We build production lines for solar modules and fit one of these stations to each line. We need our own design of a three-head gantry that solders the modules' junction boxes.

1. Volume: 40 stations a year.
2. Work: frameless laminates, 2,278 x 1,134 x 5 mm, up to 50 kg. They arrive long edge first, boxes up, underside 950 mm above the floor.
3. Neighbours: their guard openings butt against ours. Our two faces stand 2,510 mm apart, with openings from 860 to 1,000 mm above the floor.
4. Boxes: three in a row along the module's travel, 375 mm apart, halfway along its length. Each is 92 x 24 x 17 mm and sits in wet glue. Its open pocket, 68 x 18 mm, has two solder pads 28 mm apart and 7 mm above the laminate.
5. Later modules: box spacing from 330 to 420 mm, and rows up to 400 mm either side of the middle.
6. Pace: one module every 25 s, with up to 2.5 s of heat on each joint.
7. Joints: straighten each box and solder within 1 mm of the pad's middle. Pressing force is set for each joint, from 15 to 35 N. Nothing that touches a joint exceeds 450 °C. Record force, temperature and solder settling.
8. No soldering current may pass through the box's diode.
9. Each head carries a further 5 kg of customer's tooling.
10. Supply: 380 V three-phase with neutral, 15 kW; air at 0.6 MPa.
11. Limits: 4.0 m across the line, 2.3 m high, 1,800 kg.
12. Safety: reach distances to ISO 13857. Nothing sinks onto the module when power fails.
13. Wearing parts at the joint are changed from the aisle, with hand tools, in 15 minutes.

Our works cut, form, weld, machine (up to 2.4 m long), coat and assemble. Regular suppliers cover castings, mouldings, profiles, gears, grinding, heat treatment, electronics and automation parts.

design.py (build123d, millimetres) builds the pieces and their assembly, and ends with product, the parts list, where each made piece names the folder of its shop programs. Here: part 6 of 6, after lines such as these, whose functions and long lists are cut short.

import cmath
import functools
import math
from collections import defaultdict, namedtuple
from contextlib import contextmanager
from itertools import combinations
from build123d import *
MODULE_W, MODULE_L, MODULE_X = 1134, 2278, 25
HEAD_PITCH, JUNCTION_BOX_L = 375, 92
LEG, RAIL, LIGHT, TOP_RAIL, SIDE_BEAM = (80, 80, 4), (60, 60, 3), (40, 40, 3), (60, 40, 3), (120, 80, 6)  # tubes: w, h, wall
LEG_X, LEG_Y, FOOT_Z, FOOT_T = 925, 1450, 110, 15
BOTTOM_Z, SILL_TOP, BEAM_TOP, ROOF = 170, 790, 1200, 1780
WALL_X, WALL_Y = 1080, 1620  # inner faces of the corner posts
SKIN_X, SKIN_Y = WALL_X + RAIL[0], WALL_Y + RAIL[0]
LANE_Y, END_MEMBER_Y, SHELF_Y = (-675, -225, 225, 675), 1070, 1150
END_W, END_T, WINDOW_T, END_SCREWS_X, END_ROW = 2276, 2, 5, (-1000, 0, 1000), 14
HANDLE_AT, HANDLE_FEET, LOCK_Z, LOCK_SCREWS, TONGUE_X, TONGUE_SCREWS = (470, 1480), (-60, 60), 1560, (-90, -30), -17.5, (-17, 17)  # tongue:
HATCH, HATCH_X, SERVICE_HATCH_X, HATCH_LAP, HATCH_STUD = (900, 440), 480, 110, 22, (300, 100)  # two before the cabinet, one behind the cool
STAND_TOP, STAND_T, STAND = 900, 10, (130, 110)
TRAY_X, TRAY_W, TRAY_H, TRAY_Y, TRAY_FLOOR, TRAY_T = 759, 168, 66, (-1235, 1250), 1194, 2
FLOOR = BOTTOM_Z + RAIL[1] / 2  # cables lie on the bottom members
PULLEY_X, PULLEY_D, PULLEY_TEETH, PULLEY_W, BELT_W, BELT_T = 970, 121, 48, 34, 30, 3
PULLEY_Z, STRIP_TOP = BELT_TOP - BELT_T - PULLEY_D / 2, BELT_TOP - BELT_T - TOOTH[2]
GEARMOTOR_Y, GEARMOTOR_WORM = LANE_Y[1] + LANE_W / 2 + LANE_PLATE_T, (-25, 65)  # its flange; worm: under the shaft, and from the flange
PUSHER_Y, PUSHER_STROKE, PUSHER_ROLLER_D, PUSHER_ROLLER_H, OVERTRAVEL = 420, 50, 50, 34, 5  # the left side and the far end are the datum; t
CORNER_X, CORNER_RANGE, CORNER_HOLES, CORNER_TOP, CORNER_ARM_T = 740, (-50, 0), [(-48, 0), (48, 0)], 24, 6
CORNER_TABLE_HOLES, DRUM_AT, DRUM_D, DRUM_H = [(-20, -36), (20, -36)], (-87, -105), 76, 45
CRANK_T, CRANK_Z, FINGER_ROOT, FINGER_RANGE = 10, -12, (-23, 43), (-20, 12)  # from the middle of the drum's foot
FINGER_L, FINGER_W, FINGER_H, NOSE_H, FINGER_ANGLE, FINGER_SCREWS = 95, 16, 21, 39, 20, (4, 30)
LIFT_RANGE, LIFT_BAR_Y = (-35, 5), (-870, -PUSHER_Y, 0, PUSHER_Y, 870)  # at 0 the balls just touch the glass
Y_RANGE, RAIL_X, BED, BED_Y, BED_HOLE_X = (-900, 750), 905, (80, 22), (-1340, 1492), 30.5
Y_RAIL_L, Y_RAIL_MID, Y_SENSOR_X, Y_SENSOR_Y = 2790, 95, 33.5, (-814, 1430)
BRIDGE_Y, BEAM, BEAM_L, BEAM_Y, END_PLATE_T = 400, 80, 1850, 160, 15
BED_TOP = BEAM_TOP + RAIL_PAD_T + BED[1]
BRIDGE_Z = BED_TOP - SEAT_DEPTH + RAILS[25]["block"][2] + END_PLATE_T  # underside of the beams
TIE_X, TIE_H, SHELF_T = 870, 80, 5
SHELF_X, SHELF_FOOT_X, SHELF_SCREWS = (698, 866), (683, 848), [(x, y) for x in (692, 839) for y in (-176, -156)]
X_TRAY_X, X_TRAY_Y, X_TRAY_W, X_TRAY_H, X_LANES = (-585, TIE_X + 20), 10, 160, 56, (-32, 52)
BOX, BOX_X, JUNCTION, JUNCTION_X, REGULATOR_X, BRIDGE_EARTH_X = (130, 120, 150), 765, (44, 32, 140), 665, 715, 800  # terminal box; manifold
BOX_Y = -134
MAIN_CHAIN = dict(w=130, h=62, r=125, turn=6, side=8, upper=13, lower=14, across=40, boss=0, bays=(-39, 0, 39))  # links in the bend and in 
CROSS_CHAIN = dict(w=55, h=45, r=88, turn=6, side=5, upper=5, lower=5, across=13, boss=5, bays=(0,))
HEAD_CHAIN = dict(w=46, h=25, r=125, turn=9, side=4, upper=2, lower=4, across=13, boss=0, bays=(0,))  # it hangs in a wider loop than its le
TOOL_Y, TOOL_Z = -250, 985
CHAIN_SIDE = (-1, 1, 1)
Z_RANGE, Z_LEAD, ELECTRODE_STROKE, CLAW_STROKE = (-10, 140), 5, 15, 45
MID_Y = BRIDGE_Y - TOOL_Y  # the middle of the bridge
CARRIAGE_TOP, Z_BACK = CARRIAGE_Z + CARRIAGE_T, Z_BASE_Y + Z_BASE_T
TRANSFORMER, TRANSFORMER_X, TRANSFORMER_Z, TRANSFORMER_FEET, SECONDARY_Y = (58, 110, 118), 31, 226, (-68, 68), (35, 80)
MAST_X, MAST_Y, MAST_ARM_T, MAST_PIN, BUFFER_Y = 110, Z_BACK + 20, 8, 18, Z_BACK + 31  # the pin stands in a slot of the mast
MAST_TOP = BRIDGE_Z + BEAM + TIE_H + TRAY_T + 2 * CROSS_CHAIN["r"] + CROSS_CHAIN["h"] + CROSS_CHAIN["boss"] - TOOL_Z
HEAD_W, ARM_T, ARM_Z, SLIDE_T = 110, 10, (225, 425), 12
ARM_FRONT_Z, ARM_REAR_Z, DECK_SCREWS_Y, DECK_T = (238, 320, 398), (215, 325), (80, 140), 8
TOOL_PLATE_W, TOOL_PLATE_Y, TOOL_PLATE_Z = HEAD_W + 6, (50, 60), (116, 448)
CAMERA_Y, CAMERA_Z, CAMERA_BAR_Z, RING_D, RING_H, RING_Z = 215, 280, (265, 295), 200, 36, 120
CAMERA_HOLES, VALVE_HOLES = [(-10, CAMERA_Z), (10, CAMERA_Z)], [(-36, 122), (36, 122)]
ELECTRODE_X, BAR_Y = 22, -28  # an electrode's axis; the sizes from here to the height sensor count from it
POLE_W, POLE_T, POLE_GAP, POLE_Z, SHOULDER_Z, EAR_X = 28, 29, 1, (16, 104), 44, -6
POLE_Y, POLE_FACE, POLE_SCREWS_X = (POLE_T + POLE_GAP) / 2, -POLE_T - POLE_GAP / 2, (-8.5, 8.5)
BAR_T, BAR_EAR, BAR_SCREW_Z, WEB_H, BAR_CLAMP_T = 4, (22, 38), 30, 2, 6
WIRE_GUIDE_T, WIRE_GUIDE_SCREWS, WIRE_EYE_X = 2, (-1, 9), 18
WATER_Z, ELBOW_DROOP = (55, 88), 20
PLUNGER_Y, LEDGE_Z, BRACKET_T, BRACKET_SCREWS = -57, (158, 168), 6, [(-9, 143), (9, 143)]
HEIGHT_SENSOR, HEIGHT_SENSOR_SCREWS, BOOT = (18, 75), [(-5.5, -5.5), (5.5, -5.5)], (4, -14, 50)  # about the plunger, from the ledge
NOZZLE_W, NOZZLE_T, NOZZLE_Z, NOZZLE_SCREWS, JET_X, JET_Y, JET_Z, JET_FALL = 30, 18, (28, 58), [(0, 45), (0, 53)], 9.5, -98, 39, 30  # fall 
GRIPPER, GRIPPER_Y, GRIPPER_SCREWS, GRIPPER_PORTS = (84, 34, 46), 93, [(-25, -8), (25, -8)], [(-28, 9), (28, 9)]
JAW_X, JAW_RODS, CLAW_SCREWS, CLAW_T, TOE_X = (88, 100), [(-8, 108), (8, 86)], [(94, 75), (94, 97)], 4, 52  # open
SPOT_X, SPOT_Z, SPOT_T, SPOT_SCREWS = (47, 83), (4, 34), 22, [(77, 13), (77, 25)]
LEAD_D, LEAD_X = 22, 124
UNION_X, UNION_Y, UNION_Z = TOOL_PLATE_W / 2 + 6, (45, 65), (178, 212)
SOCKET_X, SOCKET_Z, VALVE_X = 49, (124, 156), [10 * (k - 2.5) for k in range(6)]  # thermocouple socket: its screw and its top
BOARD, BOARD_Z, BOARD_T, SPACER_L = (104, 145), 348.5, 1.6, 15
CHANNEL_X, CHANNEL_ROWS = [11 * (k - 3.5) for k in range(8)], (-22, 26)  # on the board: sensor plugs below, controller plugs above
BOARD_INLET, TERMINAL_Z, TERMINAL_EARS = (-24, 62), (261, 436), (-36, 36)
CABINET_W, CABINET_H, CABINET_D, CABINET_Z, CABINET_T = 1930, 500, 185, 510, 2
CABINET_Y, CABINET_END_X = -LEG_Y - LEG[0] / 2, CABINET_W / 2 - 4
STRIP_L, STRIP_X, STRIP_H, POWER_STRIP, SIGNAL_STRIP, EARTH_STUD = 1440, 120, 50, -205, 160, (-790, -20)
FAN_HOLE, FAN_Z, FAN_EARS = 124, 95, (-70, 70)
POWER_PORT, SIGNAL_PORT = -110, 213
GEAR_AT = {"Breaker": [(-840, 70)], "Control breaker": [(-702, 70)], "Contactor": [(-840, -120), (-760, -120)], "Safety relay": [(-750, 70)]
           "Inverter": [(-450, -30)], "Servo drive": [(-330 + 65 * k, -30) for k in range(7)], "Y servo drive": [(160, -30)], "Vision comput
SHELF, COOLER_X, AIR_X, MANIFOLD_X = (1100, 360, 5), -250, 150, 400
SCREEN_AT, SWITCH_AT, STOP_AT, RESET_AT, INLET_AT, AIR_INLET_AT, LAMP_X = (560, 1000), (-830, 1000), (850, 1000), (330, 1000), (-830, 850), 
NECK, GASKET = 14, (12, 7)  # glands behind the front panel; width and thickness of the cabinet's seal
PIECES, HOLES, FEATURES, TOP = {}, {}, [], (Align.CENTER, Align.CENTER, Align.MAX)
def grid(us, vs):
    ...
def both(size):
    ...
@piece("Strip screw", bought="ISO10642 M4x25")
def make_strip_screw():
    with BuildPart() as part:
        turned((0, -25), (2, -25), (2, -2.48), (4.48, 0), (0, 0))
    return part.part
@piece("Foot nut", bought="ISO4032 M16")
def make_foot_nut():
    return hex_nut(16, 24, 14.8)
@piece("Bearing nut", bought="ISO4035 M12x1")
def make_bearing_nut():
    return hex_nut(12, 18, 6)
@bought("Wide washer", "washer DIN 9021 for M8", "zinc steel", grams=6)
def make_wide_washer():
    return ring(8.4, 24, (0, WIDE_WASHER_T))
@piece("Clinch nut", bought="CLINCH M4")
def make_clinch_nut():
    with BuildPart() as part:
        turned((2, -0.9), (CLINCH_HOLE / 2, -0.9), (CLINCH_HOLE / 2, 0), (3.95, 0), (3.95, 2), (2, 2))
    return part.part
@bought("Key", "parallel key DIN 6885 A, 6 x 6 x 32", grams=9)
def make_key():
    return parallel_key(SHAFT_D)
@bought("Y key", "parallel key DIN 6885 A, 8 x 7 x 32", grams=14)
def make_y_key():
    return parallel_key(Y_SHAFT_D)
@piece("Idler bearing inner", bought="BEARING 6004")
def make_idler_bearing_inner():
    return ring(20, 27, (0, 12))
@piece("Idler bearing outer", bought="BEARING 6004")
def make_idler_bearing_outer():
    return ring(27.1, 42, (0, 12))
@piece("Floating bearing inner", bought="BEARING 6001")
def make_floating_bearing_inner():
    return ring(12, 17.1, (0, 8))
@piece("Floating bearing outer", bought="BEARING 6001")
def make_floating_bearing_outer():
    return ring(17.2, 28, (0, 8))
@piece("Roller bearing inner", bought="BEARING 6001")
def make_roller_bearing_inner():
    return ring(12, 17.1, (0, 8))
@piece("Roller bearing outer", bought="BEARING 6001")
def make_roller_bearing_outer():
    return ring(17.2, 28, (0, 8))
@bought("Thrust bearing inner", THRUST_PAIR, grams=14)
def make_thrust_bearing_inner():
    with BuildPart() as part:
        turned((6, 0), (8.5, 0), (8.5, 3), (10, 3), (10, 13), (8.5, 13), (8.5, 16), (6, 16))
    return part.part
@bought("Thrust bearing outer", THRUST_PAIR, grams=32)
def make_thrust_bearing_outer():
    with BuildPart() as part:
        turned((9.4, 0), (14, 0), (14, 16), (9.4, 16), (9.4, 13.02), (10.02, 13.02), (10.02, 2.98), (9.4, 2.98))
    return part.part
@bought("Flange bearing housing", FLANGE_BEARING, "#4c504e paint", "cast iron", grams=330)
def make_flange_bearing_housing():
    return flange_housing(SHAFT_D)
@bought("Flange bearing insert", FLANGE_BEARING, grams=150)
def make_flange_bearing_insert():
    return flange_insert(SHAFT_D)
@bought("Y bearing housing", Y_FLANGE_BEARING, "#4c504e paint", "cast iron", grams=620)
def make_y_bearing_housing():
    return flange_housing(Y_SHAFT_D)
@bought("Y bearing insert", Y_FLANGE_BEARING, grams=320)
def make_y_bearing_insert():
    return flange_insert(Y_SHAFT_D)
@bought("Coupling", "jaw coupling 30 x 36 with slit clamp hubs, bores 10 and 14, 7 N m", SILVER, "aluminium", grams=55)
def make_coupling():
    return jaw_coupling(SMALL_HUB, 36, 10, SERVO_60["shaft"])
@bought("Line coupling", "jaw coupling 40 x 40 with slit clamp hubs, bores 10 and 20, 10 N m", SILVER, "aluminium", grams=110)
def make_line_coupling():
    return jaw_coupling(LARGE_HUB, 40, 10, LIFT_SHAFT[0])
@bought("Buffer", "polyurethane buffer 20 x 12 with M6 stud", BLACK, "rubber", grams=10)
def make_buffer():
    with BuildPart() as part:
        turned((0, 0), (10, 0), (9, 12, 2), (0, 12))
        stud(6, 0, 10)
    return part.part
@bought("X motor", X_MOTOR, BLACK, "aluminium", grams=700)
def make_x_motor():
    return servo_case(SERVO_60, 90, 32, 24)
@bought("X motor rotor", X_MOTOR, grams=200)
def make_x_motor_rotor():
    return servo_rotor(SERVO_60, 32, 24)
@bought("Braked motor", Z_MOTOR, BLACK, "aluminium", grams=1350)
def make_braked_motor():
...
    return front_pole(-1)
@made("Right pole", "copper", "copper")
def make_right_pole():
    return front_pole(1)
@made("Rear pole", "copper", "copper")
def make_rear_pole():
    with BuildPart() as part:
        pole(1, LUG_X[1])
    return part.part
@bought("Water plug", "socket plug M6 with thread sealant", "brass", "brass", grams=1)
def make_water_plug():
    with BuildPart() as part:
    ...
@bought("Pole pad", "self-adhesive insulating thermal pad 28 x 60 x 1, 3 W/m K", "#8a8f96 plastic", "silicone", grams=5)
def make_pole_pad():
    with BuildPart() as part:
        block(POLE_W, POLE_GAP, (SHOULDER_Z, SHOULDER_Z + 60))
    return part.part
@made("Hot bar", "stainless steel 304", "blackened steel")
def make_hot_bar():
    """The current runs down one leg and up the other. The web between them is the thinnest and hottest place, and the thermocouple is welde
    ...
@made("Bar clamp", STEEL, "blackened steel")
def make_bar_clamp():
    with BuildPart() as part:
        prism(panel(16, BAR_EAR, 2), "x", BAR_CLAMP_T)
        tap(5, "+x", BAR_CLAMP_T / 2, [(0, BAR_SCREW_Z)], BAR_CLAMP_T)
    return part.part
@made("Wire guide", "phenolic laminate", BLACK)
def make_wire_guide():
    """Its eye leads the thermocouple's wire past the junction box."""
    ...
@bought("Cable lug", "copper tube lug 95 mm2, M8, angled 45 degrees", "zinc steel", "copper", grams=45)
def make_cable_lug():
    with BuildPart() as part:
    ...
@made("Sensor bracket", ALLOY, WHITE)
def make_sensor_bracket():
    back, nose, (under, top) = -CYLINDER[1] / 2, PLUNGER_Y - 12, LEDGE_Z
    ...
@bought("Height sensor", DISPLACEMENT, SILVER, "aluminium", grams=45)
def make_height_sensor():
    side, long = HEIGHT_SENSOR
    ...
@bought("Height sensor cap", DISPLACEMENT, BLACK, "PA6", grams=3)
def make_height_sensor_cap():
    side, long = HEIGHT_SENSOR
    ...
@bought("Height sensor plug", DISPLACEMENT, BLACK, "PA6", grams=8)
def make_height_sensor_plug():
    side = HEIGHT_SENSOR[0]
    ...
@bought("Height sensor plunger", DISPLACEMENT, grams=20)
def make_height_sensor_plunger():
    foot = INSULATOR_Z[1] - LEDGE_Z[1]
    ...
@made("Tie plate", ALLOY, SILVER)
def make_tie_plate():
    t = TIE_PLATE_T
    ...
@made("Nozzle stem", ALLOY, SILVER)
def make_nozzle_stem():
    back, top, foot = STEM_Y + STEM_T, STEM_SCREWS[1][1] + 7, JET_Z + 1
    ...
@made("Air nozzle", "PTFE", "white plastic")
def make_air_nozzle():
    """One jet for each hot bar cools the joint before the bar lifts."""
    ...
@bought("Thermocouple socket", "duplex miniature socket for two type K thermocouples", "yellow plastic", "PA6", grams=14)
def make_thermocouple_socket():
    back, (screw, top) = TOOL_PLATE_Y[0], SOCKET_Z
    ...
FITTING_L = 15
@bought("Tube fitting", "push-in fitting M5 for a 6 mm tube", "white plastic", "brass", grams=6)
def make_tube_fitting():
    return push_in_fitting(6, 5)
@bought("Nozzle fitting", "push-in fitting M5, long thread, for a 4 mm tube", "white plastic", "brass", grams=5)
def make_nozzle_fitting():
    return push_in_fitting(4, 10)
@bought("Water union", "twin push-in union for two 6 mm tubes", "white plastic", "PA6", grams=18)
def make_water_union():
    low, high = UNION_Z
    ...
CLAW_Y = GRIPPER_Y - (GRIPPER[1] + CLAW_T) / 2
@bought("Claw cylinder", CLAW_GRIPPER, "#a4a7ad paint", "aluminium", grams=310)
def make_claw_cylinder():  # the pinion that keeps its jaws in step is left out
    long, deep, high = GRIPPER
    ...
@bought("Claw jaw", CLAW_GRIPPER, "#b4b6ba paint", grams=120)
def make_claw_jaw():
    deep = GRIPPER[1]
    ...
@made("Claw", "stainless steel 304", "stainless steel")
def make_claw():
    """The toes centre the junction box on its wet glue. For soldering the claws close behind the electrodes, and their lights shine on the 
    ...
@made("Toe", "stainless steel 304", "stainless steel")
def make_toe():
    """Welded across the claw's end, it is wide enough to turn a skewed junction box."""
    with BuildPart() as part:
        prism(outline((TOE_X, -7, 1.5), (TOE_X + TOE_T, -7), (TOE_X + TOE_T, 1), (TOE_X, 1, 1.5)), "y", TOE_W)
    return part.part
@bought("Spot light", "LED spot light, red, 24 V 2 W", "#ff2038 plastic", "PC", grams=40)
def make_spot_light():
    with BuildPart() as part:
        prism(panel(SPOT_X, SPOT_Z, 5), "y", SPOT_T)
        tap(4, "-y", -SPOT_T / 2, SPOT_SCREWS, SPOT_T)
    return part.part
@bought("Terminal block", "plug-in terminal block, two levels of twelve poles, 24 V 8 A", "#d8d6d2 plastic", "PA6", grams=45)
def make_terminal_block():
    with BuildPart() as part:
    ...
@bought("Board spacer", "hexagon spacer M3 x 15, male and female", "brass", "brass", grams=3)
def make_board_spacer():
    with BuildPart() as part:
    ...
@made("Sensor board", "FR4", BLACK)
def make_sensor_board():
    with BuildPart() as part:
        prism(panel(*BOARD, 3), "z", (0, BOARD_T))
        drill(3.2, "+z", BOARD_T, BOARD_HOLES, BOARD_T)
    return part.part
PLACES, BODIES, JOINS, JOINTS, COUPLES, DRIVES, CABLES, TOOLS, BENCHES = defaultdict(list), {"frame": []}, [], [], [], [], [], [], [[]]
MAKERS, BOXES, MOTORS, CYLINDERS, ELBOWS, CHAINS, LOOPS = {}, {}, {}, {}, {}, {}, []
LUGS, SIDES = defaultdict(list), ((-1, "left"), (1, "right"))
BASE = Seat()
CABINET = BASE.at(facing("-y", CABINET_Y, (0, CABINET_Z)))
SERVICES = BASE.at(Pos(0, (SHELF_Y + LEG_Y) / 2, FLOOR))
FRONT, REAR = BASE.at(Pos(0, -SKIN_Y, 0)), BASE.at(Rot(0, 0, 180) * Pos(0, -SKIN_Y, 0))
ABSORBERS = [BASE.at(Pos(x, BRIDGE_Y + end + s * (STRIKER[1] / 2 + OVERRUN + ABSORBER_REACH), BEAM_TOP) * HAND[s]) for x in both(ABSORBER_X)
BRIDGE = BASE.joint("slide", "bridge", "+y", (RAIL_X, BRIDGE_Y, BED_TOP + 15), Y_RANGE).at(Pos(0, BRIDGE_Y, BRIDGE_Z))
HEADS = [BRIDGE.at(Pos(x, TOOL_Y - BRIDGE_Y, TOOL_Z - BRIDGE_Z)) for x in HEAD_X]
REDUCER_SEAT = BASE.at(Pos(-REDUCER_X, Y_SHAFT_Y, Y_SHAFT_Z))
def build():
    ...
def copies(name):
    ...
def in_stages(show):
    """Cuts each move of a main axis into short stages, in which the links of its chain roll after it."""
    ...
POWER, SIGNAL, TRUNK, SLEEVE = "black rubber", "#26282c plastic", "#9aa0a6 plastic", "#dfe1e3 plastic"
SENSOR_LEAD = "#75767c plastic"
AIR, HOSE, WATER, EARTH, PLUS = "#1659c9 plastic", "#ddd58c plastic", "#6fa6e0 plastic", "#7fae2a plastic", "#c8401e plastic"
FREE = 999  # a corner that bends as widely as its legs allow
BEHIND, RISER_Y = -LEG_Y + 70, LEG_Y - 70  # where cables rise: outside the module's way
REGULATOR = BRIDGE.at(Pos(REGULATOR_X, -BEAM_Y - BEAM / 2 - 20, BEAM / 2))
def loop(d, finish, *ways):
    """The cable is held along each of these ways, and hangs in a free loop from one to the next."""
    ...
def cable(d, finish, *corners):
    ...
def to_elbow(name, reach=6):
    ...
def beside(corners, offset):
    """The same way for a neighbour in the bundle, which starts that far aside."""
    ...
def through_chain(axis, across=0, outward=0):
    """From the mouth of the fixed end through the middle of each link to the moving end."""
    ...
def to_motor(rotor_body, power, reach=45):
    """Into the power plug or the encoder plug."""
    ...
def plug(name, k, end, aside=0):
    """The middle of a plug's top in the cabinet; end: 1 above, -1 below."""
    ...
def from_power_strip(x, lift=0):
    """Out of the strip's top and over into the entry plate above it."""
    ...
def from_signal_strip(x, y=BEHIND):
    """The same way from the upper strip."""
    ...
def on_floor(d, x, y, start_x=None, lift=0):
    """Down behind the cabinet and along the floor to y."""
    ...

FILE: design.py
def wire_cabinet():
    top = CABINET_T + STRIP_H
    for name in ("Inverter", "Servo drive", "Y servo drive", "Heat controller"):
        for k in range(len(GEAR_AT[name])):
            for d, finish, end, aside, strip in ((8, POWER, -1, -7, POWER_STRIP), (8, POWER, -1, 7, POWER_STRIP), (6, SIGNAL, 1, 0, SIGNAL_STRIP)):  # supply, load, encoder and bus
                x, y, z = plug(name, k, end, aside)
                cable(d, finish, CABINET(x, y + 12 * end, z - 6), CABINET(x, strip, z - 6), CABINET(x, strip, top))
    first = STRIP_X - STRIP_L / 2 + 10
    for d, finish, a, b in ((10, POWER, plug("Breaker", 0, -1, -8), plug("Contactor", 0, 1, -8)), (10, POWER, plug("Contactor", 0, -1), plug("Contactor", 1, -1)),
                            (10, POWER, plug("Contactor", 1, 1, 8), (first, POWER_STRIP, top)), (6, POWER, plug("Breaker", 0, -1, 16), plug("Control breaker", 0, 1)),
                            (6, POWER, plug("Control breaker", 0, -1), plug("Power supply", 0, 1, -10)),
                            (6, SIGNAL, plug("Power supply", 0, 1, 10), plug("Controller", 0, -1, -40)), (6, SIGNAL, plug("Power supply", 0, -1), (first + 30, POWER_STRIP, top)),
                            (3, SIGNAL, plug("Safety relay", 0, -1, -8), plug("Contactor", 0, 1, 12)), (3, SIGNAL, plug("Safety relay", 0, -1, 8), plug("Contactor", 1, 1, -10)),
                            (6, SIGNAL, plug("Safety relay", 0, 1, 8), (first, SIGNAL_STRIP - 10, top)), (8, SIGNAL, plug("Controller", 0, 1, 50), (first + 140, SIGNAL_STRIP, top)),
                            *[(5, SIGNAL, plug("Vision computer", 0, 1, 12 * n - 24), (GEAR_AT["Vision computer"][0][0] + 12 * n - 24, SIGNAL_STRIP - 14, top)) for n in range(5)],  # cameras, supply, link
                            (5, EARTH, plug("Breaker", 0, -1, 4), (*EARTH_STUD, 15))):
        level = max(a[2], b[2], 125) + 4 * d
        cable(d, finish, CABINET(*a), CABINET(*a[:2], level), CABINET(*b[:2], level), CABINET(*b))
    for finish, x, y in ((PLUS, 920, 148), (SIGNAL, 926, 154)):  # fan
        cable(2.5, finish, CABINET(x, FAN_HOLE / 2 - 2, 45), CABINET(x, y, 45), CABINET(STRIP_X + STRIP_L / 2, y, 45))
    for x in both(HATCH_X):  # the covers' earth
        (x, y), z = (x + HATCH_STUD[0], HATCH_STUD[1]), CABINET_Y + SKIN_Y + END_T - 7
        cable(4, EARTH, CABINET(x, y - 5, z), CABINET(x, POWER_STRIP, z), CABINET(x, POWER_STRIP, top))
    x, z = SWITCH_AT  # the front panel's earth
    cable(5, EARTH, FRONT(x, NECK, z + 16), FRONT(x, 55, z + 16), FRONT(EARTH_SPOT[0], 55, z), FRONT(EARTH_SPOT[0], 15 - END_T, z))


def wire_frame():
    port_z, front, rear, (switch_x, panel_z) = CABINET_Z + SIGNAL_PORT, NECK - SKIN_Y, SKIN_Y - NECK, SWITCH_AT
    cable(16, POWER, *[BASE(switch_x + 10, y, z) for y, z in ((front, INLET_AT[1]), (front + 80, INLET_AT[1]), (front + 80, panel_z), (front, panel_z))])
    x, y, z = plug("Breaker", 0, 1)
    cable(16, POWER, BASE(x, front, panel_z), BASE(x, BEHIND, panel_z), BASE(x, BEHIND, port_z), CABINET(x, SIGNAL_PORT, z - 6, 55), CABINET(x, y + 12, z - 6))
    x, y, z = plug("Safety relay", 0, 1, -6)
    cable(5, SIGNAL, CABINET(x, y + 12, z - 6), CABINET(x, SIGNAL_PORT, z - 6), BASE(x, BEHIND, port_z), *on_floor(5, x, LEG_Y + 90), BASE(-STOP_AT[0], LEG_Y + 90, panel_z), BASE(-STOP_AT[0], rear, panel_z))
    for d, x, device_x in ((5, 828, STOP_AT[0]), (5, 485, RESET_AT[0]), (8, SCREEN_AT[0], SCREEN_AT[0])):
        cable(d, SIGNAL, *from_signal_strip(x), BASE(device_x, BEHIND, panel_z), BASE(device_x, front, panel_z))
    x, y = LOCK_X + TONGUE_X, 29 - SKIN_Y
    cable(6, SIGNAL, *from_signal_strip(575), BASE(575, BEHIND, 1080), BASE(x, 15 - WALL_Y, 1080), BASE(x, 15 - WALL_Y, 1260), BASE(x, y, 1340), BASE(x, y, LOCK_Z - 110))
    cable(5, SIGNAL, *from_signal_strip(LAMP_X), BASE(LAMP_X, BEHIND, panel_z), BASE(LAMP_X, 15 - WALL_Y, panel_z), BASE(LAMP_X, 15 - WALL_Y, ROOF - 110),
          BASE(LAMP_X, -WALL_Y - RAIL[0] / 2, ROOF - 65), BASE(LAMP_X, -WALL_Y - RAIL[0] / 2, ROOF - NECK - END_T))
    for k, y in enumerate(Y_SENSOR_Y):
        x, side, level = -580 + 8 * k, -RAIL_X - SIDE_BEAM[0] / 2 - 3, BEAM_TOP - 70 - 5 * k
        cable(4, SIGNAL, *from_signal_strip(x), BASE(x, BEHIND + 50, 1085), BASE(side, BEHIND + 50, 1085), BASE(side, BEHIND + 50, level), BASE(side, y + 17, level),
              BASE(side, y + 17, BED_TOP + 7), BASE(-RAIL_X - Y_SENSOR_X - 6, y + 17, BED_TOP + 7))
    x, lift = MODULE_X + HEAD_PITCH / 2, BASE.on("lift")
    cable(4, SIGNAL, *from_signal_strip(500), *on_floor(4, x, -60, x), BASE(x, -60, 330), BASE(x, 160, 330, FREE), lift(x, 160, 600, FREE), lift(x, 70, 750), lift(x, 70, STAND_TOP + 7), lift(x, 28, STAND_TOP + 7))

    box = BASE.at(Pos(150 - PULLEY_X, GEARMOTOR_Y + 150, PULLEY_Z + GEARMOTOR_WORM[0]))  # the conveyor motor's terminal box
    for power, d, finish, start in ((True, 8, POWER, from_power_strip), (False, 6, SIGNAL, from_signal_strip)):
        aside, lane = 12 * power, -790 + 12 * power
        cable(d, finish, *start(-560 + 12 * power), *on_floor(d, lane, box(0, 50, 0).at.Y, lane), box(20 + aside, 50, 0), box(20 + aside, 0, 0))
        x, (_, into) = -530 + 12 * power, to_motor("left lift shaft", power)
        cable(d - power, finish, *start(x), *on_floor(d, x, into.at.Y), BASE(x, into.at.Y, into.at.Z), into)
        out, into = to_motor("Y rotor", power)
        x = 835 - 10 * power
        cable(d, finish, *start(x), *on_floor(d, x, out.at.Y, lift=TRAY_T), BASE(x, out.at.Y, out.at.Z), into)


def wire_services():
    cooler, air, valves = (SERVICES.at(Pos(x, 0, SHELF[2])) for x in (COOLER_X, AIR_X, MANIFOLD_X))
    cable(12, AIR, *[REAR(AIR_INLET_AT[0], y, AIR_INLET_AT[1]) for y in (NECK, 120)], air(-50, 260, 138), air(-50, 28, 138))
    cable(10, AIR, air(75, 10, 138), air(130, 10, 138), valves(-120, 10, 16), valves(-75, 10, 16))
    cable(4, SIGNAL, air(75, -15, 150), air(150, -15, 150), valves(-100, -25, 16), valves(-75, -25, 16))
    lane = TRAY_X - TRAY_W / 2 + 10
    cable(8, SIGNAL, *from_signal_strip(lane), *on_floor(8, lane, RISER_Y - 80, lift=TRAY_T), valves(130, 0, 16), valves(75, 0, 16))
    cable(7, POWER, *from_power_strip(740, -30), *on_floor(7, lane + 10, LEG_Y + 50, lane + 10, TRAY_T), cooler(150, 200, 40), cooler(150, 150, 40))
    cable(4, SIGNAL, *from_signal_strip(lane - 25), *on_floor(4, lane - 25, LEG_Y + 40), cooler(175, 190, 40), cooler(175, 150, 40))  # level and flow switches
    corners = {"left corner": -1, "right corner": 1}
    ways = []
    for name, seat in CYLINDERS.items():
        if name in corners:
            s = corners[name]
            ways.append([seat(s * 56, 30, 11), seat(s * 90, 30, 11), seat(s * 90, 90, -60)])
        elif "stop" in name:
            ways.append([seat(-120, 0, 18), seat(-160, 0, 18)])
        else:
            s = 1 if seat(0, 1, 0).at.Y ** 2 < PUSHER_Y ** 2 else -1
            ways.append([seat(-60, 40 * s, 18), seat(-60, 85 * s, 18), seat(-60, 85 * s, -300)])
    for k, path in enumerate(ways):
        x, foot, level = 15 * k - 67.5, path[-1].at, FLOOR + (16 if k < 6 else 105) + 2 * k  # under the lift; the corners' pass over the tray
        held = len(path)
        path += [BASE(foot.X, foot.Y, level), BASE(MANIFOLD_X + x - 80, foot.Y, level), BASE(MANIFOLD_X + x - 80, max(900, foot.Y + 60), level), valves(x, -130, 50), valves(x, -50, 50)]
        for d, finish, offset in ((6, POWER, 4), (6, POWER, -2), (3, SIGNAL, -7)):  # out, back, switches
            line = beside(path, (0, 0, offset))
            if path[0].body == "lift":
                loop(d, finish, line[:held], line[held:])  # the loop takes the lift's stroke
            else:
                cable(d, finish, *line)
    for k, (name, s) in enumerate(corners.items()):
        outside, valve_x, level = s * (LEG_X - 55), 52.5 + 15 * k, FLOOR + 140 + 8 * k
        loop(6, AIR if s > 0 else POWER, [valves(valve_x, -50, 50), valves(valve_x, -150, 50), BASE(MANIFOLD_X + valve_x - 80, 900, level), BASE(MANIFOLD_X + valve_x - 80, -1215, level),
                                          BASE(outside, -1215, level), BASE(outside, -1215, SILL_TOP)], to_elbow(name))


def wire_main_chain():
    """Each of the chain's three bays holds one head's cables: two grey ones for power, four screened ones, and one or two service lines."""
    def to_bridge(d, finish, across, outward, *start, tail=None):
        path = through_chain("bridge", across, outward)
        (x, _, low), z, y = path[0].at, path[-1].at.Z - BRIDGE_Z, RISER_Y - outward
        cable(d, finish, *start, BASE(x, y, start[-1].at.Z), BASE(x, y, low), *path, *(tail(x, z) if tail else [BRIDGE(x, BOX_Y - BOX[1] / 2, z)]))

    def to_regulator(x, z):
        return [BRIDGE(x, -258, z, 35), BRIDGE(REGULATOR_X - 65, -258, z, 35), REGULATOR(-65, 0, 12), REGULATOR(-22, 0, 12)]

    def to_manifold(k):
        port, turn = JUNCTION_X + 10 - 12 * k, -BEAM_Y - BOX[1] / 2 - 12 - 10 * k
        return lambda x, z: [BRIDGE(x, turn, z, 28), BRIDGE(port, turn, z, 28), BRIDGE(port, -BEAM_Y - JUNCTION[0] / 2, z)]

    floor, (right, middle, left) = FLOOR + TRAY_T, MAIN_CHAIN["bays"]
    for bay in MAIN_CHAIN["bays"]:
        for d, across in ((16, bay - 7.5), (14, bay + 8.5)):  # both motors; both transformers
            to_bridge(d, TRUNK, across, 15, *from_power_strip(TRAY_X - across, 20), BASE(TRAY_X - across, BEHIND, floor + 8))
        for d, across in zip((6, 6, 5, 5), (bay - 12, bay - 4, bay + 4, bay + 12)):  # two encoders, camera, thermocouples
            to_bridge(d, SIGNAL, across, 1, *from_signal_strip(TRAY_X - across, BEHIND + 60), BASE(TRAY_X - across, BEHIND + 60, floor + 20))
    to_bridge(10, SIGNAL, right, -12, *from_signal_strip(TRAY_X - right - 19.5, BEHIND + 90), BASE(TRAY_X - right, BEHIND + 90, floor + 30))  # field bus and 24 V
    to_bridge(10, POWER, left, -12, SERVICES(AIR_X + 45, 28, 150), SERVICES(AIR_X + 45, 92, 150), tail=to_regulator)
    for k, across in enumerate((middle - 6, middle + 6)):
        to_bridge(8, POWER, across, -12, SERVICES(COOLER_X + 200, 92, 300 + 30 * k), tail=to_manifold(k))


def wire_bridge():
    rear, middle, aside = BOX_Y + BOX[1] / 2, BEAM / 2, SHELF_X[1] + 12
    for k, power in grid(range(3), (True, False)):
        x, lane = BOX_X - 25 + 20 * k + 9 * power, (0, 8, -8)[k]
        out, into = to_motor(f"X{k + 1} screw", power, 41 - abs(lane))
        z = BEAM + 25 + 10 * power
        cable(6 + power, POWER if power else SIGNAL, BRIDGE(x, rear, z), BRIDGE(x, lane, z), BRIDGE(out.at.X + 60, lane, middle + 12 * (k - 1)) if k < 2 else BRIDGE(x, lane, middle), out, into)
    cable(6, POWER, REGULATOR(0, 0, -22), REGULATOR(0, 0, -54, FREE), REGULATOR(-52, -22, -54, FREE), REGULATOR(-52, -5, 62),
          BRIDGE(REGULATOR_X - 52, -BEAM_Y - JUNCTION[0] / 2, middle + 62))
    for d, finish, z, *start in ((6, TRUNK, 205, REGULATOR(22, 0, 0), REGULATOR(75, -12, -8)), (5, EARTH, 192, *[BRIDGE(BRIDGE_EARTH_X, -BEAM_Y - BEAM / 2 - y, middle) for y in (13, 40)])):  # regulator, earth
        cable(d, finish, *start, BRIDGE(aside, -255, 120), BRIDGE(aside, -255, z), BRIDGE(aside, BOX_Y, z), BRIDGE(BOX_X + BOX[0] / 2, BOX_Y, z))


def wire_carriage(k):
    """Six cables and three tubes from the bridge through the cross chain; six of them go on through the head chain."""
    hand, name = CHAIN_SIDE[k], f"Z{k + 1}"

    def carriage(x, y, z, radius=None):
        return HEADS[k].on(f"X{k + 1}")(hand * x, y, z, radius)

    def head(x, y, z, radius=None):
        return HEADS[k].on(name)(hand * x, y, z, radius)

    chain, lane = through_chain(f"X{k + 1}"), X_LANES[k % 2]
    level, top, mouth = BEAM + TIE_H + 30, MAST_TOP - CROSS_CHAIN["boss"] - CROSS_CHAIN["h"] / 2, chain[0].at.X
    row = lane if hand > 0 else sum(X_LANES) / 2  # the far head's bundle passes between the other two chains
    tray = [BRIDGE(mouth + 40, row, level - 5)] if hand > 0 else [
        BRIDGE(mouth + 130, row, level), BRIDGE(mouth + 30, X_LANES[1] + 10, level), BRIDGE(mouth - 75, X_LANES[1] + 10, level, 45), BRIDGE(mouth - 75, lane, level - 5, 45)]
    lines = [(7, POWER), (6, SIGNAL), (8, POWER), (5, TRUNK), (8, SIGNAL), (5, SIGNAL), (8, TRUNK), (6, TRUNK), (6, TRUNK)]
    spots = [(8.5 * x, 0, 8.5 * z) for x, z in grid((1, 0, -1), (0, 1, -1))]

    high = top + 75 * (k == 1)  # the middle head's bundle arches over its neighbour's chain
    arch = [carriage(MAST_X + 55, MID_Y + lane, z) for z in sorted({top, high})]

    def line(n, y, *tail):
        order = (0, 1, -1)[k]
        x, face = (BOX_X + 36 * order, BOX_Y + BOX[1] / 2) if n < 6 else (JUNCTION_X + 8.5 + 8 * order, JUNCTION[0] / 2 - BEAM_Y)
        bundle = [BRIDGE(x, face, level), BRIDGE(x, row, level), *tray, *chain, *arch, carriage(MAST_X + 55, y, high)]
        cable(*lines[n], *beside(bundle, spots[n]), *tail)

    def down_head_chain(n, across, *tail, outward=0):
        line(n, MAST_Y - 32, carriage(MAST_X + across, MAST_Y - 32.5 + outward, 585), *through_chain(name, -hand * across, outward), *tail)

    line(0, 490, carriage(50, 490, high), *to_motor(name + " screw", True, 70))  # motor and brake
    line(1, 520, carriage(60, 520, high), *to_motor(name + " screw", False, 60))  # encoder
    w, deep, _ = TRANSFORMER
    line(2, MAST_Y - 9, *[carriage(x, MAST_Y - 9, z) for x, z in ((MAST_X + 24.5, 520), (MAST_X + 24.5, 262), (TRANSFORMER_X + w / 2, 262))])  # both primaries
    cable(7, POWER, *[carriage(x, Z_BACK + deep + y, TRANSFORMER_Z) for x, y in ((TRANSFORMER_X, 0), (TRANSFORMER_X, 32), (-TRANSFORMER_X, 32), (-TRANSFORMER_X, 0))])
    front = HEAD_LOOP[0] - HEAD_CHAIN["r"]
    down_head_chain(3, -15.5, head(MAST_X - 15.5, front + 3, 495), head(0, CAMERA_Y + 2, 495), head(0, CAMERA_Y + 2, CAMERA_Z + 21), outward=-3)
    down_head_chain(5, -15.5, head(MAST_X - 15.5, front - 3, 505), head(62, 38, 505), head(62, 38, 240), head(SOCKET_X - 3, 42, 210), head(SOCKET_X - 3, 42, SOCKET_Z[1]), outward=3)
    down_head_chain(4, 1, head(MAST_X + 1, front, 545, 70), head(0, 30, 545, 70), head(0, 30, TERMINAL_Z[1] + 11))
    down_head_chain(6, -8, head(MAST_X - 8, front, 525), head(18, 200, 525), head(18, 200, 451), head(18, VALVE_HOLES[0][1] + 35, 451))  # air
    for n, y in enumerate(UNION_Y):  # cooling water
        down_head_chain(7 + n, 9 + 6.5 * n, head(MAST_X + 9 + 6.5 * n, front, 518 - 8 * n), head(UNION_X, y, 518 - 8 * n), head(UNION_X, y, UNION_Z[1]))

def wire_head(k):
    """x counts toward the head's chain side."""
    hand = CHAIN_SIDE[k]
    electrodes = {s: f"{'right' if s * hand > 0 else 'left'} electrode {k + 1}" for s in both(1)}

    def at(x, y, z, radius=None, body=f"Z{k + 1}"):
        return HEADS[k].on(body)(hand * x, y, z, radius)

    def to_nozzle(s, z):
        return [at(-100, -20, 190 + 6 * s, FREE), at(-70, JET_Y - 2, z, FREE), at(s * JET_X, JET_Y, z, 25), at(s * JET_X, JET_Y, NOZZLE_Z[1] + FITTING_L)]

    def to_gripper(n):
        (x, y), z = GRIPPER_PORTS[n], 165 + 9 * n
        return [at(-94, 50 - 7 * n, 225, FREE), at(-84, GRIPPER_Y + y, z + 15, FREE), at(x, GRIPPER_Y + y, z), at(x, GRIPPER_Y + y, RING_Z)]

    tails = [(6, AIR, *to_gripper(0)),
             (4, AIR, *to_nozzle(-1, 125)),
             (6, AIR, at(-60, BAR_Y + 5, 245), *to_elbow(electrodes[-1] + " air", 30)),
             (6, AIR, at(-92, -20, 205, FREE), at(-66, -124, 186, FREE), at(50, -124, 196, FREE), *to_elbow(electrodes[1] + " air")),
             (4, AIR, *to_nozzle(1, 131)),
             (6, AIR, *to_gripper(1))]
    for n, (x, (d, finish, *tail)) in enumerate(zip(VALVE_X, tails)):
        side, y, top = -68 - 6.5 * (n % 2), 42 - 6.5 * (n // 2), 575 + 4 * n
        cable(d, finish, at(x, 110, ARM_Z[1] + DECK_T + 72), at(x, 110, top, FREE), at(side - 12, y + 20, top, FREE), at(side, y, 420, 150), at(side, y, 340, 80), at(side - 22, y - 8, 285, 60), *tail)
    mouth = BAR_Y + POLE_FACE - FITTING_L
    cable(6, WATER, *[at(s * x, y, z, body=electrodes[s]) for s in both(1) for x, y, z in [(ELECTRODE_X, mouth, WATER_Z[0]), (ELECTRODE_X + 10, -118, WATER_Z[0] - 12)][::-s]])
    low, high = TERMINAL_Z
    for s in both(1):
        def on(body, *spots):
            return [at(s * x, *rest, body=body) for x, *rest in spots]

        name, head, carriage, claw = electrodes[s], f"Z{k + 1}", f"X{k + 1}", electrodes[s].replace("electrode", "claw")
        y = UNION_Y[s < 0]
        loop(6, HOSE, [at(UNION_X, y, UNION_Z[0]), at(UNION_X, y, 140 + 6 * s), at(88 - 4 * s, -35, 128 + 6 * s), at(88 - 4 * s, -55, 100)], to_elbow(name + " water", 24 - 20 * s))

        # The sleeved leads leave sideways and hang in loops of 400 and more, which take the head's stroke
        (rear_lug, front_lug), terminal_x, (near, far) = LUGS[name], TRANSFORMER_X + TRANSFORMER[0] / 2 + 14, [Z_BACK + y for y in SECONDARY_Y]
        loop(LEAD_D, SLEEVE, [rear_lug(0, 0, 0), rear_lug(0, 0, 77, 3 * LEAD_D), *on(name, (LEAD_X, 112, 78))],
             on(carriage, (terminal_x + 1, near, TRANSFORMER_Z - 17), (terminal_x, near, TRANSFORMER_Z - 12)))
        loop(LEAD_D, SLEEVE, [front_lug(0, 0, 0), front_lug(0, 0, 34, 3 * LEAD_D), *on(name, (LEAD_X, 65, 48), (LEAD_X + 2, 100, 48))],
             on(carriage, (LEAD_X, far - 22, 115), (LEAD_X, far, 170, 3 * LEAD_D), (terminal_x + 9, far, TRANSFORMER_Z - 11)))

        tip, eye = ELECTRODE_X + EAR_X, ELECTRODE_X + WIRE_EYE_X
        cable(1.5, SLEEVE, at(SOCKET_X + 3 * s, 36, 146), at(SOCKET_X + 3 * s, 22, 146), *([at(54, 5, 132)] if s > 0 else [at(38, 20, 130), at(-52, 20, 130)]),  # thermocouple
              *on(name, (56, -64, 118), (56, -64, 45), (eye + 4, -72, BAR_SCREW_Z), (eye, -63, BAR_SCREW_Z), (eye, -52, BAR_SCREW_Z), (eye, -50, 13), (tip + 8, BAR_Y, 13), (tip + 8, BAR_Y, WEB_H), (tip, BAR_Y, WEB_H / 2)))
        x, y, z = s * ELECTRODE_X + hand * BOOT[0], BAR_Y + PLUNGER_Y + BOOT[1], LEDGE_Z[1] + BOOT[2]
        cable(4, SENSOR_LEAD, at(x, y, z), at(x, y, z + 30), at(x - 22 * hand, y - 14, z + 30), at(x - 22 * hand, y - 14, z - 15), at(2.5 * s, -114, 125, FREE), at(2.5 * s, -126, 78, FREE),  # height sensor
              at(48, -128, 32 + 2.5 * s, FREE), at(72 - 2.5 * s, -92, 34 + 2.5 * s, FREE), at(72 - 2.5 * s, -76, 130, FREE), at(76, 23 + 2.5 * s, low - 6), at(30, 23 + 2.5 * s, low - 6))
        cable(2.5, SIGNAL, *on(head, (30, 20, low - 1), (52, 20, low - 1), (56, BAR_Y + 14, 215), (ELECTRODE_X + 12, BAR_Y + 5, 215)))  # load cell
        for finish, y in ((PLUS, 0), (SIGNAL, 3)):  # spot light
            loop(2.5, finish, on(head, (30, 31 + y, low - 6), (76 - y, 31 + y, low - 6), (76 - y, 82 + y, 240), (76 - y, 82 + y, 220)),
                 on(claw, (JAW_X[1] + 2, 82 + y, 110), (JAW_X[1] + 2, 82 + y, 20), (SPOT_X[1], 82 + y, 20)))
    for finish, z, y in ((PLUS, low + 6, 146), (SIGNAL, low + 3, 142)):  # ring light
        cable(2.5, finish, at(-30, 39, z), at(-60.5, 39, z), at(-60.5, y, z - 36), at(-60.5, y, RING_Z))
    y = GRIPPER_Y + GRIPPER_PORTS[0][1]
    cable(2.5, SIGNAL, at(-30, 39, low), at(-60.5, 39, low), at(-60.5, 72, 205), at(0, 80, 170), at(0, y, 145), at(0, y, RING_Z))  # claw switch
    cable(4, SIGNAL, at(-20, 30, high + 11), at(-20, 30, high + 45), at(-38, 80, high + 45), at(-38, VALVE_HOLES[0][1] + 11, high + 45))  # valve coils
    face = TOOL_PLATE_Y[0] - SPACER_L - BOARD_T
    for row, block_z, s in zip(CHANNEL_ROWS, TERMINAL_Z, both(1)):
        for n, x in enumerate(CHANNEL_X):
            z, u, v, pole = BOARD_Z + row, 2.6 * (n % 3), 2.6 * (n // 3), 4.6 * (3.5 - n)
            cable(2.5, SLEEVE, at(x, face, z), at(x, face - 24 - v, z, 12), at(x / 2 + 18, 8 - v, z - 26 + u, FREE), at(64 + u, 10 - v, z - 30, FREE), at(64 + u, 4 - v, block_z - 14 * s, FREE),
                  at(pole, -8 - v, block_z - 4.5 * s), at(pole, TOOL_PLATE_Y[0] - 31, block_z - 4.5 * s))
    x, z = hand * BOARD_INLET[0], BOARD_Z + BOARD_INLET[1]
    cable(3, PLUS, at(x, face, z), at(x, 0, z), at(x, 0, high + 4.5), at(x, TOOL_PLATE_Y[0] - 34, high + 4.5))


def wire():
    wire_cabinet()
    wire_frame()
    wire_services()
    wire_main_chain()
    wire_bridge()
    for k in range(3):
        wire_carriage(k)
        wire_head(k)


if __name__ == "__main__":
    build()
    assembly = Compound(children=[
        *copies("Foot plate"),  # Foot plate
        *copies("Tall leg"),  # Tall leg
        *copies("Short leg"),  # Short leg
        *copies("Cross member"),  # Cross member
        *copies("Bottom rail"),  # Bottom rail
        *copies("Floor member"),  # Floor member
        *copies("Jack seat"),  # Jack seat
        *copies("Lift motor plate"),  # Lift motor plate
        *copies("Pad"),  # Pad
        *copies("Service shelf"),  # Service shelf
        *copies("Chain tray"),  # Chain tray
        *copies("Rear chain tray"),  # Rear chain tray
        *copies("Sill"),  # Sill
        *copies("Stand post"),  # Stand post
        *copies("Stand plate"),  # Stand plate
        *copies("Cabinet"),  # Cabinet
        *copies("Clinch nut"),  # Clinch nut
        *copies("Earth stud"),  # Earth stud
        *copies("Earth lug"),  # Earth lug
        *copies("Cabinet end"),  # Cabinet end
        *copies("Outrigger"),  # Outrigger
        *copies("Kerb"),  # Kerb
        *copies("Side rail"),  # Side rail
        *copies("Side beam"),  # Side beam
        *copies("Lifting pocket"),  # Lifting pocket
        *copies("Tray arm"),  # Tray arm
        *copies("Absorber block"),  # Absorber block
        *copies("Y bearing plate"),  # Y bearing plate
        *copies("Inner idler fork"),  # Inner idler fork
        *copies("Outer idler fork"),  # Outer idler fork
        *copies("Corner post"),  # Corner post
        *copies("End rail"),  # End rail
        *copies("Y reducer plate"),  # Y reducer plate
        *copies("Door post"),  # Door post
        *copies("Middle post"),  # Middle post
        *copies("Lintel"),  # Lintel
        *copies("Top side rail"),  # Top side rail
        *copies("Top end rail"),  # Top end rail
        *copies("Rivet nut M5"),  # Rivet nut M5
        *copies("Rivet nut M4"),  # Rivet nut M4
        *copies("Levelling foot"),  # Levelling foot
        *copies("Foot nut"),  # Foot nut
        *copies("Lift shaft"),  # Lift shaft
        *copies("Line coupling"),  # Line coupling
        *copies("Jack housing"),  # Jack housing
        *copies("Jack worm"),  # Jack worm
        *copies("Jack spindle"),  # Jack spindle
        *copies("Cap screw M5x12"),  # Cap screw M5x12
        *copies("Cap screw M6x16"),  # Cap screw M6x16
        *copies("Lift seat"),  # Lift seat
        *copies("Lift beam"),  # Lift beam
        *copies("Cap screw M6x20"),  # Cap screw M6x20
        *copies("Lift pulley"),  # Lift pulley
        *copies("Cap screw M4x10"),  # Cap screw M4x10
        *copies("Coupling"),  # Coupling
        *copies("Braked motor"),  # Braked motor
        *copies("Braked motor rotor"),  # Braked motor rotor
        *copies("Cap screw M5x16"),  # Cap screw M5x16
        *copies("Tensioner arm"),  # Tensioner arm
        *copies("Tensioner idler"),  # Tensioner idler
        *copies("Lift belt"),  # Lift belt
        *copies("Lift post"),  # Lift post
        *copies("Lift bar"),  # Lift bar
        *copies("Ball unit"),  # Ball unit
        *copies("Backing block"),  # Backing block
        *copies("Washer M6"),  # Washer M6
        *copies("Sensor"),  # Sensor
        *copies("Pusher cylinder"),  # Pusher cylinder
        *copies("Pusher rod"),  # Pusher rod
        *copies("Cap screw M5x25"),  # Cap screw M5x25
        *copies("Pusher block"),  # Pusher block
        *copies("Cap screw M5x20"),  # Cap screw M5x20
        *copies("Pusher roller"),  # Pusher roller
        *copies("Roller bearing outer"),  # Roller bearing outer
        *copies("Roller bearing inner"),  # Roller bearing inner
        *copies("Roller stud"),  # Roller stud
        *copies("Washer M8"),  # Washer M8
        *copies("Button screw M8x25"),  # Button screw M8x25
        *copies("Cable entry plate 1"),  # Cable entry plate 1
        *copies("Cable entry plate 2"),  # Cable entry plate 2
        *copies("Cable entry plate 3"),  # Cable entry plate 3
        *copies("Cable entry plate 4"),  # Cable entry plate 4
        *copies("Outlet filter"),  # Outlet filter
        *copies("Cap screw M4x8"),  # Cap screw M4x8
        *copies("Filter fan"),  # Filter fan
        *copies("Breaker"),  # Breaker
        *copies("Control breaker"),  # Control breaker
        *copies("Contactor"),  # Contactor
        *copies("Safety relay"),  # Safety relay
        *copies("Power supply"),  # Power supply
        *copies("Controller"),  # Controller
        *copies("Inverter"),  # Inverter
        *copies("Servo drive"),  # Servo drive
        *copies("Y servo drive"),  # Y servo drive
        *copies("Heat controller"),  # Heat controller
        *copies("Vision computer"),  # Vision computer
        *copies("Terminal strip"),  # Terminal strip
        *copies("Water cooler"),  # Water cooler
        *copies("Cap screw M5x8"),  # Cap screw M5x8
        *copies("Air unit"),  # Air unit
        *copies("Pusher valves"),  # Pusher valves
        *copies("Conveyor shaft"),  # Conveyor shaft
        *copies("Key"),  # Key
        *copies("Lane profile"),  # Lane profile
        *copies("Wear strip"),  # Wear strip
        *copies("Strip screw"),  # Strip screw
        *copies("Far drive plate"),  # Far drive plate
        *copies("Far idler plate"),  # Far idler plate
        *copies("Drive pulley"),  # Drive pulley
        *copies("Idler pulley"),  # Idler pulley
        *copies("Lane axle"),  # Lane axle
        *copies("Idler bearing outer"),  # Idler bearing outer
        *copies("Idler bearing inner"),  # Idler bearing inner
        *copies("Conveyor belt"),  # Conveyor belt
        *copies("Near drive plate"),  # Near drive plate
        *copies("Near idler plate"),  # Near idler plate
        *copies("Cap screw M6x55"),  # Cap screw M6x55
        *copies("Cap screw M4x70"),  # Cap screw M4x70
        *copies("Flange bearing housing"),  # Flange bearing housing
        *copies("Flange bearing insert"),  # Flange bearing insert
        *copies("Washer M10"),  # Washer M10
        *copies("Cap screw M10x20"),  # Cap screw M10x20
        *copies("Lane upright"),  # Lane upright
        *copies("Cap screw M6x35"),  # Cap screw M6x35
        *copies("Set screw M8x12"),  # Set screw M8x12
        *copies("Set screw M5x5"),  # Set screw M5x5
        *copies("Conveyor gearmotor"),  # Conveyor gearmotor
        *copies("Conveyor gearmotor output"),  # Conveyor gearmotor output
        *copies("Cap screw M6x25"),  # Cap screw M6x25
        *copies("Transfer roller axle"),  # Transfer roller axle
        *copies("Transfer roller"),  # Transfer roller
        *copies("Roller cheek"),  # Roller cheek
        *copies("Roller tie"),  # Roller tie
        *copies("Button screw M8x20"),  # Button screw M8x20
        *copies("Stop bar"),  # Stop bar
        *copies("Stop pad"),  # Stop pad
        *copies("Cap screw M4x16"),  # Cap screw M4x16
        *copies("Far stop cylinder"),  # Far stop cylinder
        *copies("Far stop rod"),  # Far stop rod
        *copies("Corner slide"),  # Corner slide
        *copies("Corner slide table"),  # Corner slide table
        *copies("Corner arm"),  # Corner arm
        *copies("Corner drum"),  # Corner drum
        *copies("Corner drum shaft"),  # Corner drum shaft
        *copies("Corner crank"),  # Corner crank
        *copies("Set screw M5x8"),  # Set screw M5x8
        *copies("Corner finger"),  # Corner finger
        *copies("Cap screw M4x25"),  # Cap screw M4x25
        *copies("Tube elbow"),  # Tube elbow
        *copies("Module"),  # Module
        *copies("Cell string"),  # Cell string
        *copies("Junction box"),  # Junction box
        *copies("Rail pad"),  # Rail pad
        *copies("Rail bed"),  # Rail bed
        *copies("Rear rail bed"),  # Rear rail bed
        *copies("Cap screw M6x40"),  # Cap screw M6x40
        *copies("Y rail"),  # Y rail
        *copies("Y rail block"),  # Y rail block
        *copies("Shock absorber"),  # Shock absorber
        *copies("Front beam"),  # Front beam
        *copies("X rail"),  # X rail
        *copies("X rail block"),  # X rail block
        *copies("X ball screw"),  # X ball screw
        *copies("X ball nut"),  # X ball nut
        *copies("Nut bracket"),  # Nut bracket
        *copies("Stop ring"),  # Stop ring
        *copies("X motor block"),  # X motor block
        *copies("Thrust bearing outer"),  # Thrust bearing outer
        *copies("Thrust bearing inner"),  # Thrust bearing inner
        *copies("Bearing cap"),  # Bearing cap
        *copies("Cap screw M4x12"),  # Cap screw M4x12
        *copies("Bearing nut"),  # Bearing nut
        *copies("X motor"),  # X motor
        *copies("X motor rotor"),  # X motor rotor
        *copies("Floating bearing inner"),  # Floating bearing inner
        *copies("Floating bearing outer"),  # Floating bearing outer
        *copies("X end block"),  # X end block
        *copies("Cap screw M6x80"),  # Cap screw M6x80
        *copies("Bridge end plate"),  # Bridge end plate
        *copies("Rear beam"),  # Rear beam
        *copies("Tray stay"),  # Tray stay
        *copies("Cap screw M6x30"),  # Cap screw M6x30
        *copies("Cap screw M8x25"),  # Cap screw M8x25
        *copies("Dowel 8x24"),  # Dowel 8x24
        *copies("Striker"),  # Striker
        *copies("Cap screw M8x30"),  # Cap screw M8x30
        *copies("Cap screw M6x14"),  # Cap screw M6x14
        *copies("Y reducer"),  # Y reducer
        *copies("Y reducer input"),  # Y reducer input
        *copies("Y reducer output"),  # Y reducer output
        *copies("Y motor"),  # Y motor
        *copies("Y motor rotor"),  # Y motor rotor
        *copies("Y shaft"),  # Y shaft
        *copies("Y key"),  # Y key
        *copies("Y bearing housing"),  # Y bearing housing
        *copies("Y bearing insert"),  # Y bearing insert
        *copies("Washer M14"),  # Washer M14
        *copies("Cap screw M14x30"),  # Cap screw M14x30
        *copies("Y pulley"),  # Y pulley
        *copies("Y idler"),  # Y idler
        *copies("Idler axle"),  # Idler axle
        *copies("Set screw M6x30"),  # Set screw M6x30
        *copies("Y belt"),  # Y belt
        *copies("Belt clamp"),  # Belt clamp
        *copies("Washer M5"),  # Washer M5
        *copies("Cap screw M5x30"),  # Cap screw M5x30
        *copies("Carriage plate"),  # Carriage plate
        *copies("Dowel 6x20"),  # Dowel 6x20
        *copies("Dowel 8x16"),  # Dowel 8x16
        *copies("Gusset"),  # Gusset
        *copies("Mast"),  # Mast
        *copies("Buffer"),  # Buffer
        *copies("Z base"),  # Z base
        *copies("Heat transformer"),  # Heat transformer
        *copies("Z slide rail"),  # Z slide rail
        *copies("Z ball screw"),  # Z ball screw
        *copies("Z slide block"),  # Z slide block
        *copies("Z slide buffer"),  # Z slide buffer
        *copies("Slide plate"),  # Slide plate
        *copies("Head arm"),  # Head arm
        *copies("Dowel 5x20"),  # Dowel 5x20
        *copies("Chain plate"),  # Chain plate
        *copies("Cap screw M5x10"),  # Cap screw M5x10
        *copies("Camera bar"),  # Camera bar
        *copies("Camera"),  # Camera
        *copies("Cap screw M3x16"),  # Cap screw M3x16
        *copies("Valve deck"),  # Valve deck
        *copies("Head valves"),  # Head valves
        *copies("Head valve coils"),  # Head valve coils
        *copies("Tool plate"),  # Tool plate
        *copies("Light bracket"),  # Light bracket
        *copies("Claw cylinder"),  # Claw cylinder
        *copies("Claw jaw"),  # Claw jaw
        *copies("Claw"),  # Claw
        *copies("Toe"),  # Toe
        *copies("Spot light"),  # Spot light
        *copies("Ring light"),  # Ring light
        *copies("Thermocouple socket"),  # Thermocouple socket
        *copies("Water union"),  # Water union
        *copies("Cap screw M4x20"),  # Cap screw M4x20
        *copies("Cell guide rail"),  # Cell guide rail
        *copies("Cell guide block"),  # Cell guide block
        *copies("Cap screw M3x8"),  # Cap screw M3x8
        *copies("Cylinder hanger"),  # Cylinder hanger
        *copies("Cap screw M3x12"),  # Cap screw M3x12
        *copies("Left pole"),  # Left pole
        *copies("Water plug"),  # Water plug
        *copies("Pole pad"),  # Pole pad
        *copies("Rear pole"),  # Rear pole
        *copies("Insulator"),  # Insulator
        *copies("Hot bar"),  # Hot bar
        *copies("Bar clamp"),  # Bar clamp
        *copies("Cable lug"),  # Cable lug
        *copies("Cap screw M8x16"),  # Cap screw M8x16
        *copies("Electrode cylinder"),  # Electrode cylinder
        *copies("Electrode rod"),  # Electrode rod
        *copies("Load cell"),  # Load cell
        *copies("Cell block"),  # Cell block
        *copies("Wire guide"),  # Wire guide
        *copies("Tube fitting"),  # Tube fitting
        *copies("Right pole"),  # Right pole
        *copies("Tie plate"),  # Tie plate
        *copies("Nozzle stem"),  # Nozzle stem
        *copies("Air nozzle"),  # Air nozzle
        *copies("Cap screw M3x25"),  # Cap screw M3x25
        *copies("Nozzle fitting"),  # Nozzle fitting
        *copies("Sensor bracket"),  # Sensor bracket
        *copies("Height sensor"),  # Height sensor
        *copies("Height sensor cap"),  # Height sensor cap
        *copies("Height sensor plug"),  # Height sensor plug
        *copies("Height sensor plunger"),  # Height sensor plunger
        *copies("Terminal block"),  # Terminal block
        *copies("Board spacer"),  # Board spacer
        *copies("Sensor board"),  # Sensor board
        *copies("Main chain fixed end"),  # Main chain fixed end
        *copies("Bridge tie"),  # Bridge tie
        *copies("Profile cap"),  # Profile cap
        *copies("Wide washer"),  # Wide washer
        *copies("Cap screw M8x100"),  # Cap screw M8x100
        *copies("Cross tray"),  # Cross tray
        *copies("Edge grommet 190x36"),  # Edge grommet 190x36
        *copies("Beam earth stud"),  # Beam earth stud
        *copies("Cap screw M6x12"),  # Cap screw M6x12
        *copies("Chain shelf"),  # Chain shelf
        *copies("Bridge terminal box"),  # Bridge terminal box
        *copies("Bridge manifold"),  # Bridge manifold
        *copies("Force regulator"),  # Force regulator
        *copies("Head chain fixed end"),  # Head chain fixed end
        *copies("Head chain link"),  # Head chain link
        *copies("Head chain moving end"),  # Head chain moving end
        *copies("Cross chain fixed end"),  # Cross chain fixed end
        *copies("Cross chain link"),  # Cross chain link
        *copies("Cross chain moving end"),  # Cross chain moving end
        *copies("Mast arm"),  # Mast arm
        *copies("Main chain link"),  # Main chain link
        *copies("Main chain moving end"),  # Main chain moving end
        *copies("Side panel"),  # Side panel
        *copies("Button screw M5x16"),  # Button screw M5x16
        *copies("Side skirt"),  # Side skirt
        *copies("Rear wall"),  # Rear wall
        *copies("Front window"),  # Front window
        *copies("Guard lock"),  # Guard lock
        *copies("Cap screw M5x35"),  # Cap screw M5x35
        *copies("Door"),  # Door
        *copies("Hinge leaf"),  # Hinge leaf
        *copies("Hinge base"),  # Hinge base
        *copies("Door handle"),  # Door handle
        *copies("Lock tongue"),  # Lock tongue
        *copies("Rear panel"),  # Rear panel
        *copies("Stop button case"),  # Stop button case
        *copies("Stop button"),  # Stop button
        *copies("Air inlet"),  # Air inlet
        *copies("Front panel"),  # Front panel
        *copies("Cabinet gasket"),  # Cabinet gasket
        *copies("Reset button"),  # Reset button
        *copies("Main switch"),  # Main switch
        *copies("Supply inlet"),  # Supply inlet
        *copies("Touch screen"),  # Touch screen
        *copies("Cabinet cover"),  # Cabinet cover
        *copies("Service cover"),  # Service cover
        *copies("Roof tray"),  # Roof tray
        *copies("Signal tower"),  # Signal tower
    ])

    def all_heads(joint, value):
        return {joint.format(k + 1): value for k in range(3)}

    def slides(tool, value):
        return {f"{side} {tool} {k + 1}": value for _, side in SIDES for k in range(3)}

    def datum_pushers(value):
        return {"side pusher 1": value, "side pusher 2": value, "far stop": value}

    def pressing_pushers(value):
        return {"side pusher 3": value, "side pusher 4": value, "near stop": value}

    def corners(joint, value):
        return {f"{side} {joint}": value for _, side in SIDES}

    nose, edge = complex(*on_finger(FINGER_L)[0]), END_MEMBER_Y - DRUM_AT[1] - (MODULE_L + FINGER_W) / 2
    finger_swing = round(math.degrees(math.asin(edge / abs(nose)) - math.asin(nose.imag / abs(nose))), 1)

    product = {
        "name": "Three-head gantry robot for soldering solar module junction boxes",
        "yearly": 40,

        "pieces": {name: PIECES[name] for name in PLACES},
        "bodies": BODIES,
        "joins": JOINS,
        "joints": JOINTS,
        "loops": LOOPS,
        "couples": COUPLES,
        "drives": DRIVES,
        "tools": TOOLS,
        # Rails. 380 V 32 A: inlet, main switch, breaker, two contactors in series, power strip with a fuse for each load; it feeds the inverter (1.5 A) and three heat controllers (2 x 3 A each).
        #   220 V 20 A, phase to neutral behind the contactors: eight servo drives and the cooler. 24 V 20 A: the power supply, on its own 6 A breaker ahead of the contactors; controller, vision computer,
        #   screen, safety relay, guard lock, cabinet fan, valves, regulator, sensors, lights, cameras and brakes. Earth: one core in every power cable, and a stud on the frame, the front panel, both cabinet covers and the bridge.
        # Y motor, brake and encoder: Y servo drive (17 A peak) with its brake output; 8 mm and 6 mm cables along the floor tray.
        # X and Z motors and Z brakes: servo drives 1 to 6 (10 A peak); one 16 mm grey cable a head (screened groups of 1.5 mm2) to the bridge box, then 7 mm cables between the beams and through the cross chains.
        # Their six encoders: one 6 mm screened cable each, unbroken from the signal strip through the main chain and the bridge box's split entries to the motor.
        # Lift motor, brake and encoder: servo drive 7; 7 mm and 6 mm cables on the floor. Conveyor motor and encoder: inverter; 8 mm and 6 mm cables on the floor.
        # Transformers: one for each hot bar, each on its own channel of the head's heat controller; one 14 mm grey cable a head, then an 8 mm cable through the cross chain and a 7 mm link to the second.
        # Thermocouples, on the middle of each hot bar's web: the head's socket, and one unbroken 5 mm compensating cable a head to isolated inputs of its heat controller, which holds the web at 400 C at most.
        # Cameras: one 5 mm GigE cable each, unbroken to the signal strip, and on to the vision computer.
        # Height sensors, load cells, claw switch, lights and valves of a head: sensor board and terminal blocks, 8 mm head cable, the field bus station in the bridge box (with the regulator), 10 mm bus and 24 V cable, controller.
        # Bridge end sensors and module sensor: controller inputs, 4 mm leads. Pusher valves, their cylinders' switches, pressure switch and dump valve: the island's node, 8 mm bus and 24 V cable, controller.
        # The cooler's level and flow switches: controller inputs, 4 mm lead on the floor; the heat controllers are enabled only while water flows. Signal tower: controller outputs.
        # Stop buttons, front and rear, guard lock and reset button: safety relay, 5 mm and 6 mm leads. It has the drives brake at once (the bridge in 0.1 s and 50 mm), and 0.3 s later drops both contactors,
        #   safe torque off and the dump valve; the spring brakes of Y, Z and the lift close. The door stays locked until all stands still and the hot bars have cooled.
        # Air, 0.6 MPa: inlet, air unit, pusher valves and on to pushers, corner slides and drums; and from the air unit through the main chain to force regulator, manifold and head valves. The force regulator
        #   holds 0.5 MPa for all heads. Behind it each electrode (0.12 to 0.27 MPa), each port of the claws' gripper, and each jet that cools a hot bar before it lifts, has a regulator of its own.
        # Water: cooler, main chain, manifold, each head's union, one front pole, the link tube, the other front pole, and back the same way.
        "cables": CABLES,
        "order": BENCHES[0],
        "show": in_stages([
            {"move": all_heads("Z{}", 130), "seconds": 0.7},
            {"move": datum_pushers(PUSHER_STROKE) | pressing_pushers(PUSHER_STROKE - OVERTRAVEL) | corners("corner", CORNER_RANGE[0]) | corners("finger", FINGER_RANGE[0]) | {"lift": LIFT_RANGE[0]}, "seconds": 0.7},
            {"move": {"conveyor": 360, "bridge": 400, "X1": -80, "X2": 40, "X3": 80}, "seconds": 1.1},
            {"move": {"lift": 0, "bridge": -TOOL_Y - CAMERA_Y} | all_heads("X{}", 0), "seconds": 0.9},
            {"move": {"lift": LIFT_RANGE[1], "module": LIFT_RANGE[1]}, "seconds": 0.2},
            {"move": datum_pushers(0) | corners("corner", 0), "seconds": 0.5},
            {"move": pressing_pushers(0) | corners("finger", finger_swing) | {"bridge": -TOOL_Y - CLAW_Y}, "seconds": 0.7},
            {"move": all_heads("Z{}", -8), "seconds": 0.9},
            {"move": slides("claw", TOE_X - JUNCTION_BOX_L / 2), "seconds": 0.15},
            {"move": slides("claw", 0), "seconds": 0.15},
            {"move": all_heads("Z{}", 2), "seconds": 0.1},
            {"move": {"bridge": -TOOL_Y - BAR_Y} | slides("claw", CLAW_STROKE), "seconds": 0.5},
            {"move": all_heads("Z{}", -8), "seconds": 0.1},
            {"move": slides("electrode", 10), "seconds": 0.2},
            {"light": True, "seconds": 0.6},
            {"move": slides("electrode", 0), "seconds": 0.2},
            {"move": all_heads("Z{}", 60), "seconds": 0.5},
            {"move": {"bridge": -150} | slides("claw", 0) | corners("corner", CORNER_RANGE[0]), "seconds": 0.8},
        ]),
        "carries": [{"on": [f"Wear strip-{k + 1}" for k in range(4)], "newtons": 500}],
        "tolerances": {"together": [["Bridge end plate", "Front beam"], ["Bridge end plate", "Rear beam"], ["Carriage plate", "Z base"],
                                    ["Slide plate", "Head arm"], ["Tool plate", "Head arm"]]},
        "spec": {"grams": 1630000, "volts": 380, "watts": 15000,
                 "flows": [{"of": "water", "bar": 3, "bore": 2.4, **{end: HEADS[1].point(ELECTRODE_X, BAR_Y + POLE_FACE - 8, z) for end, z in zip(("out", "in"), WATER_Z)}}]},  # one of six like poles
    }
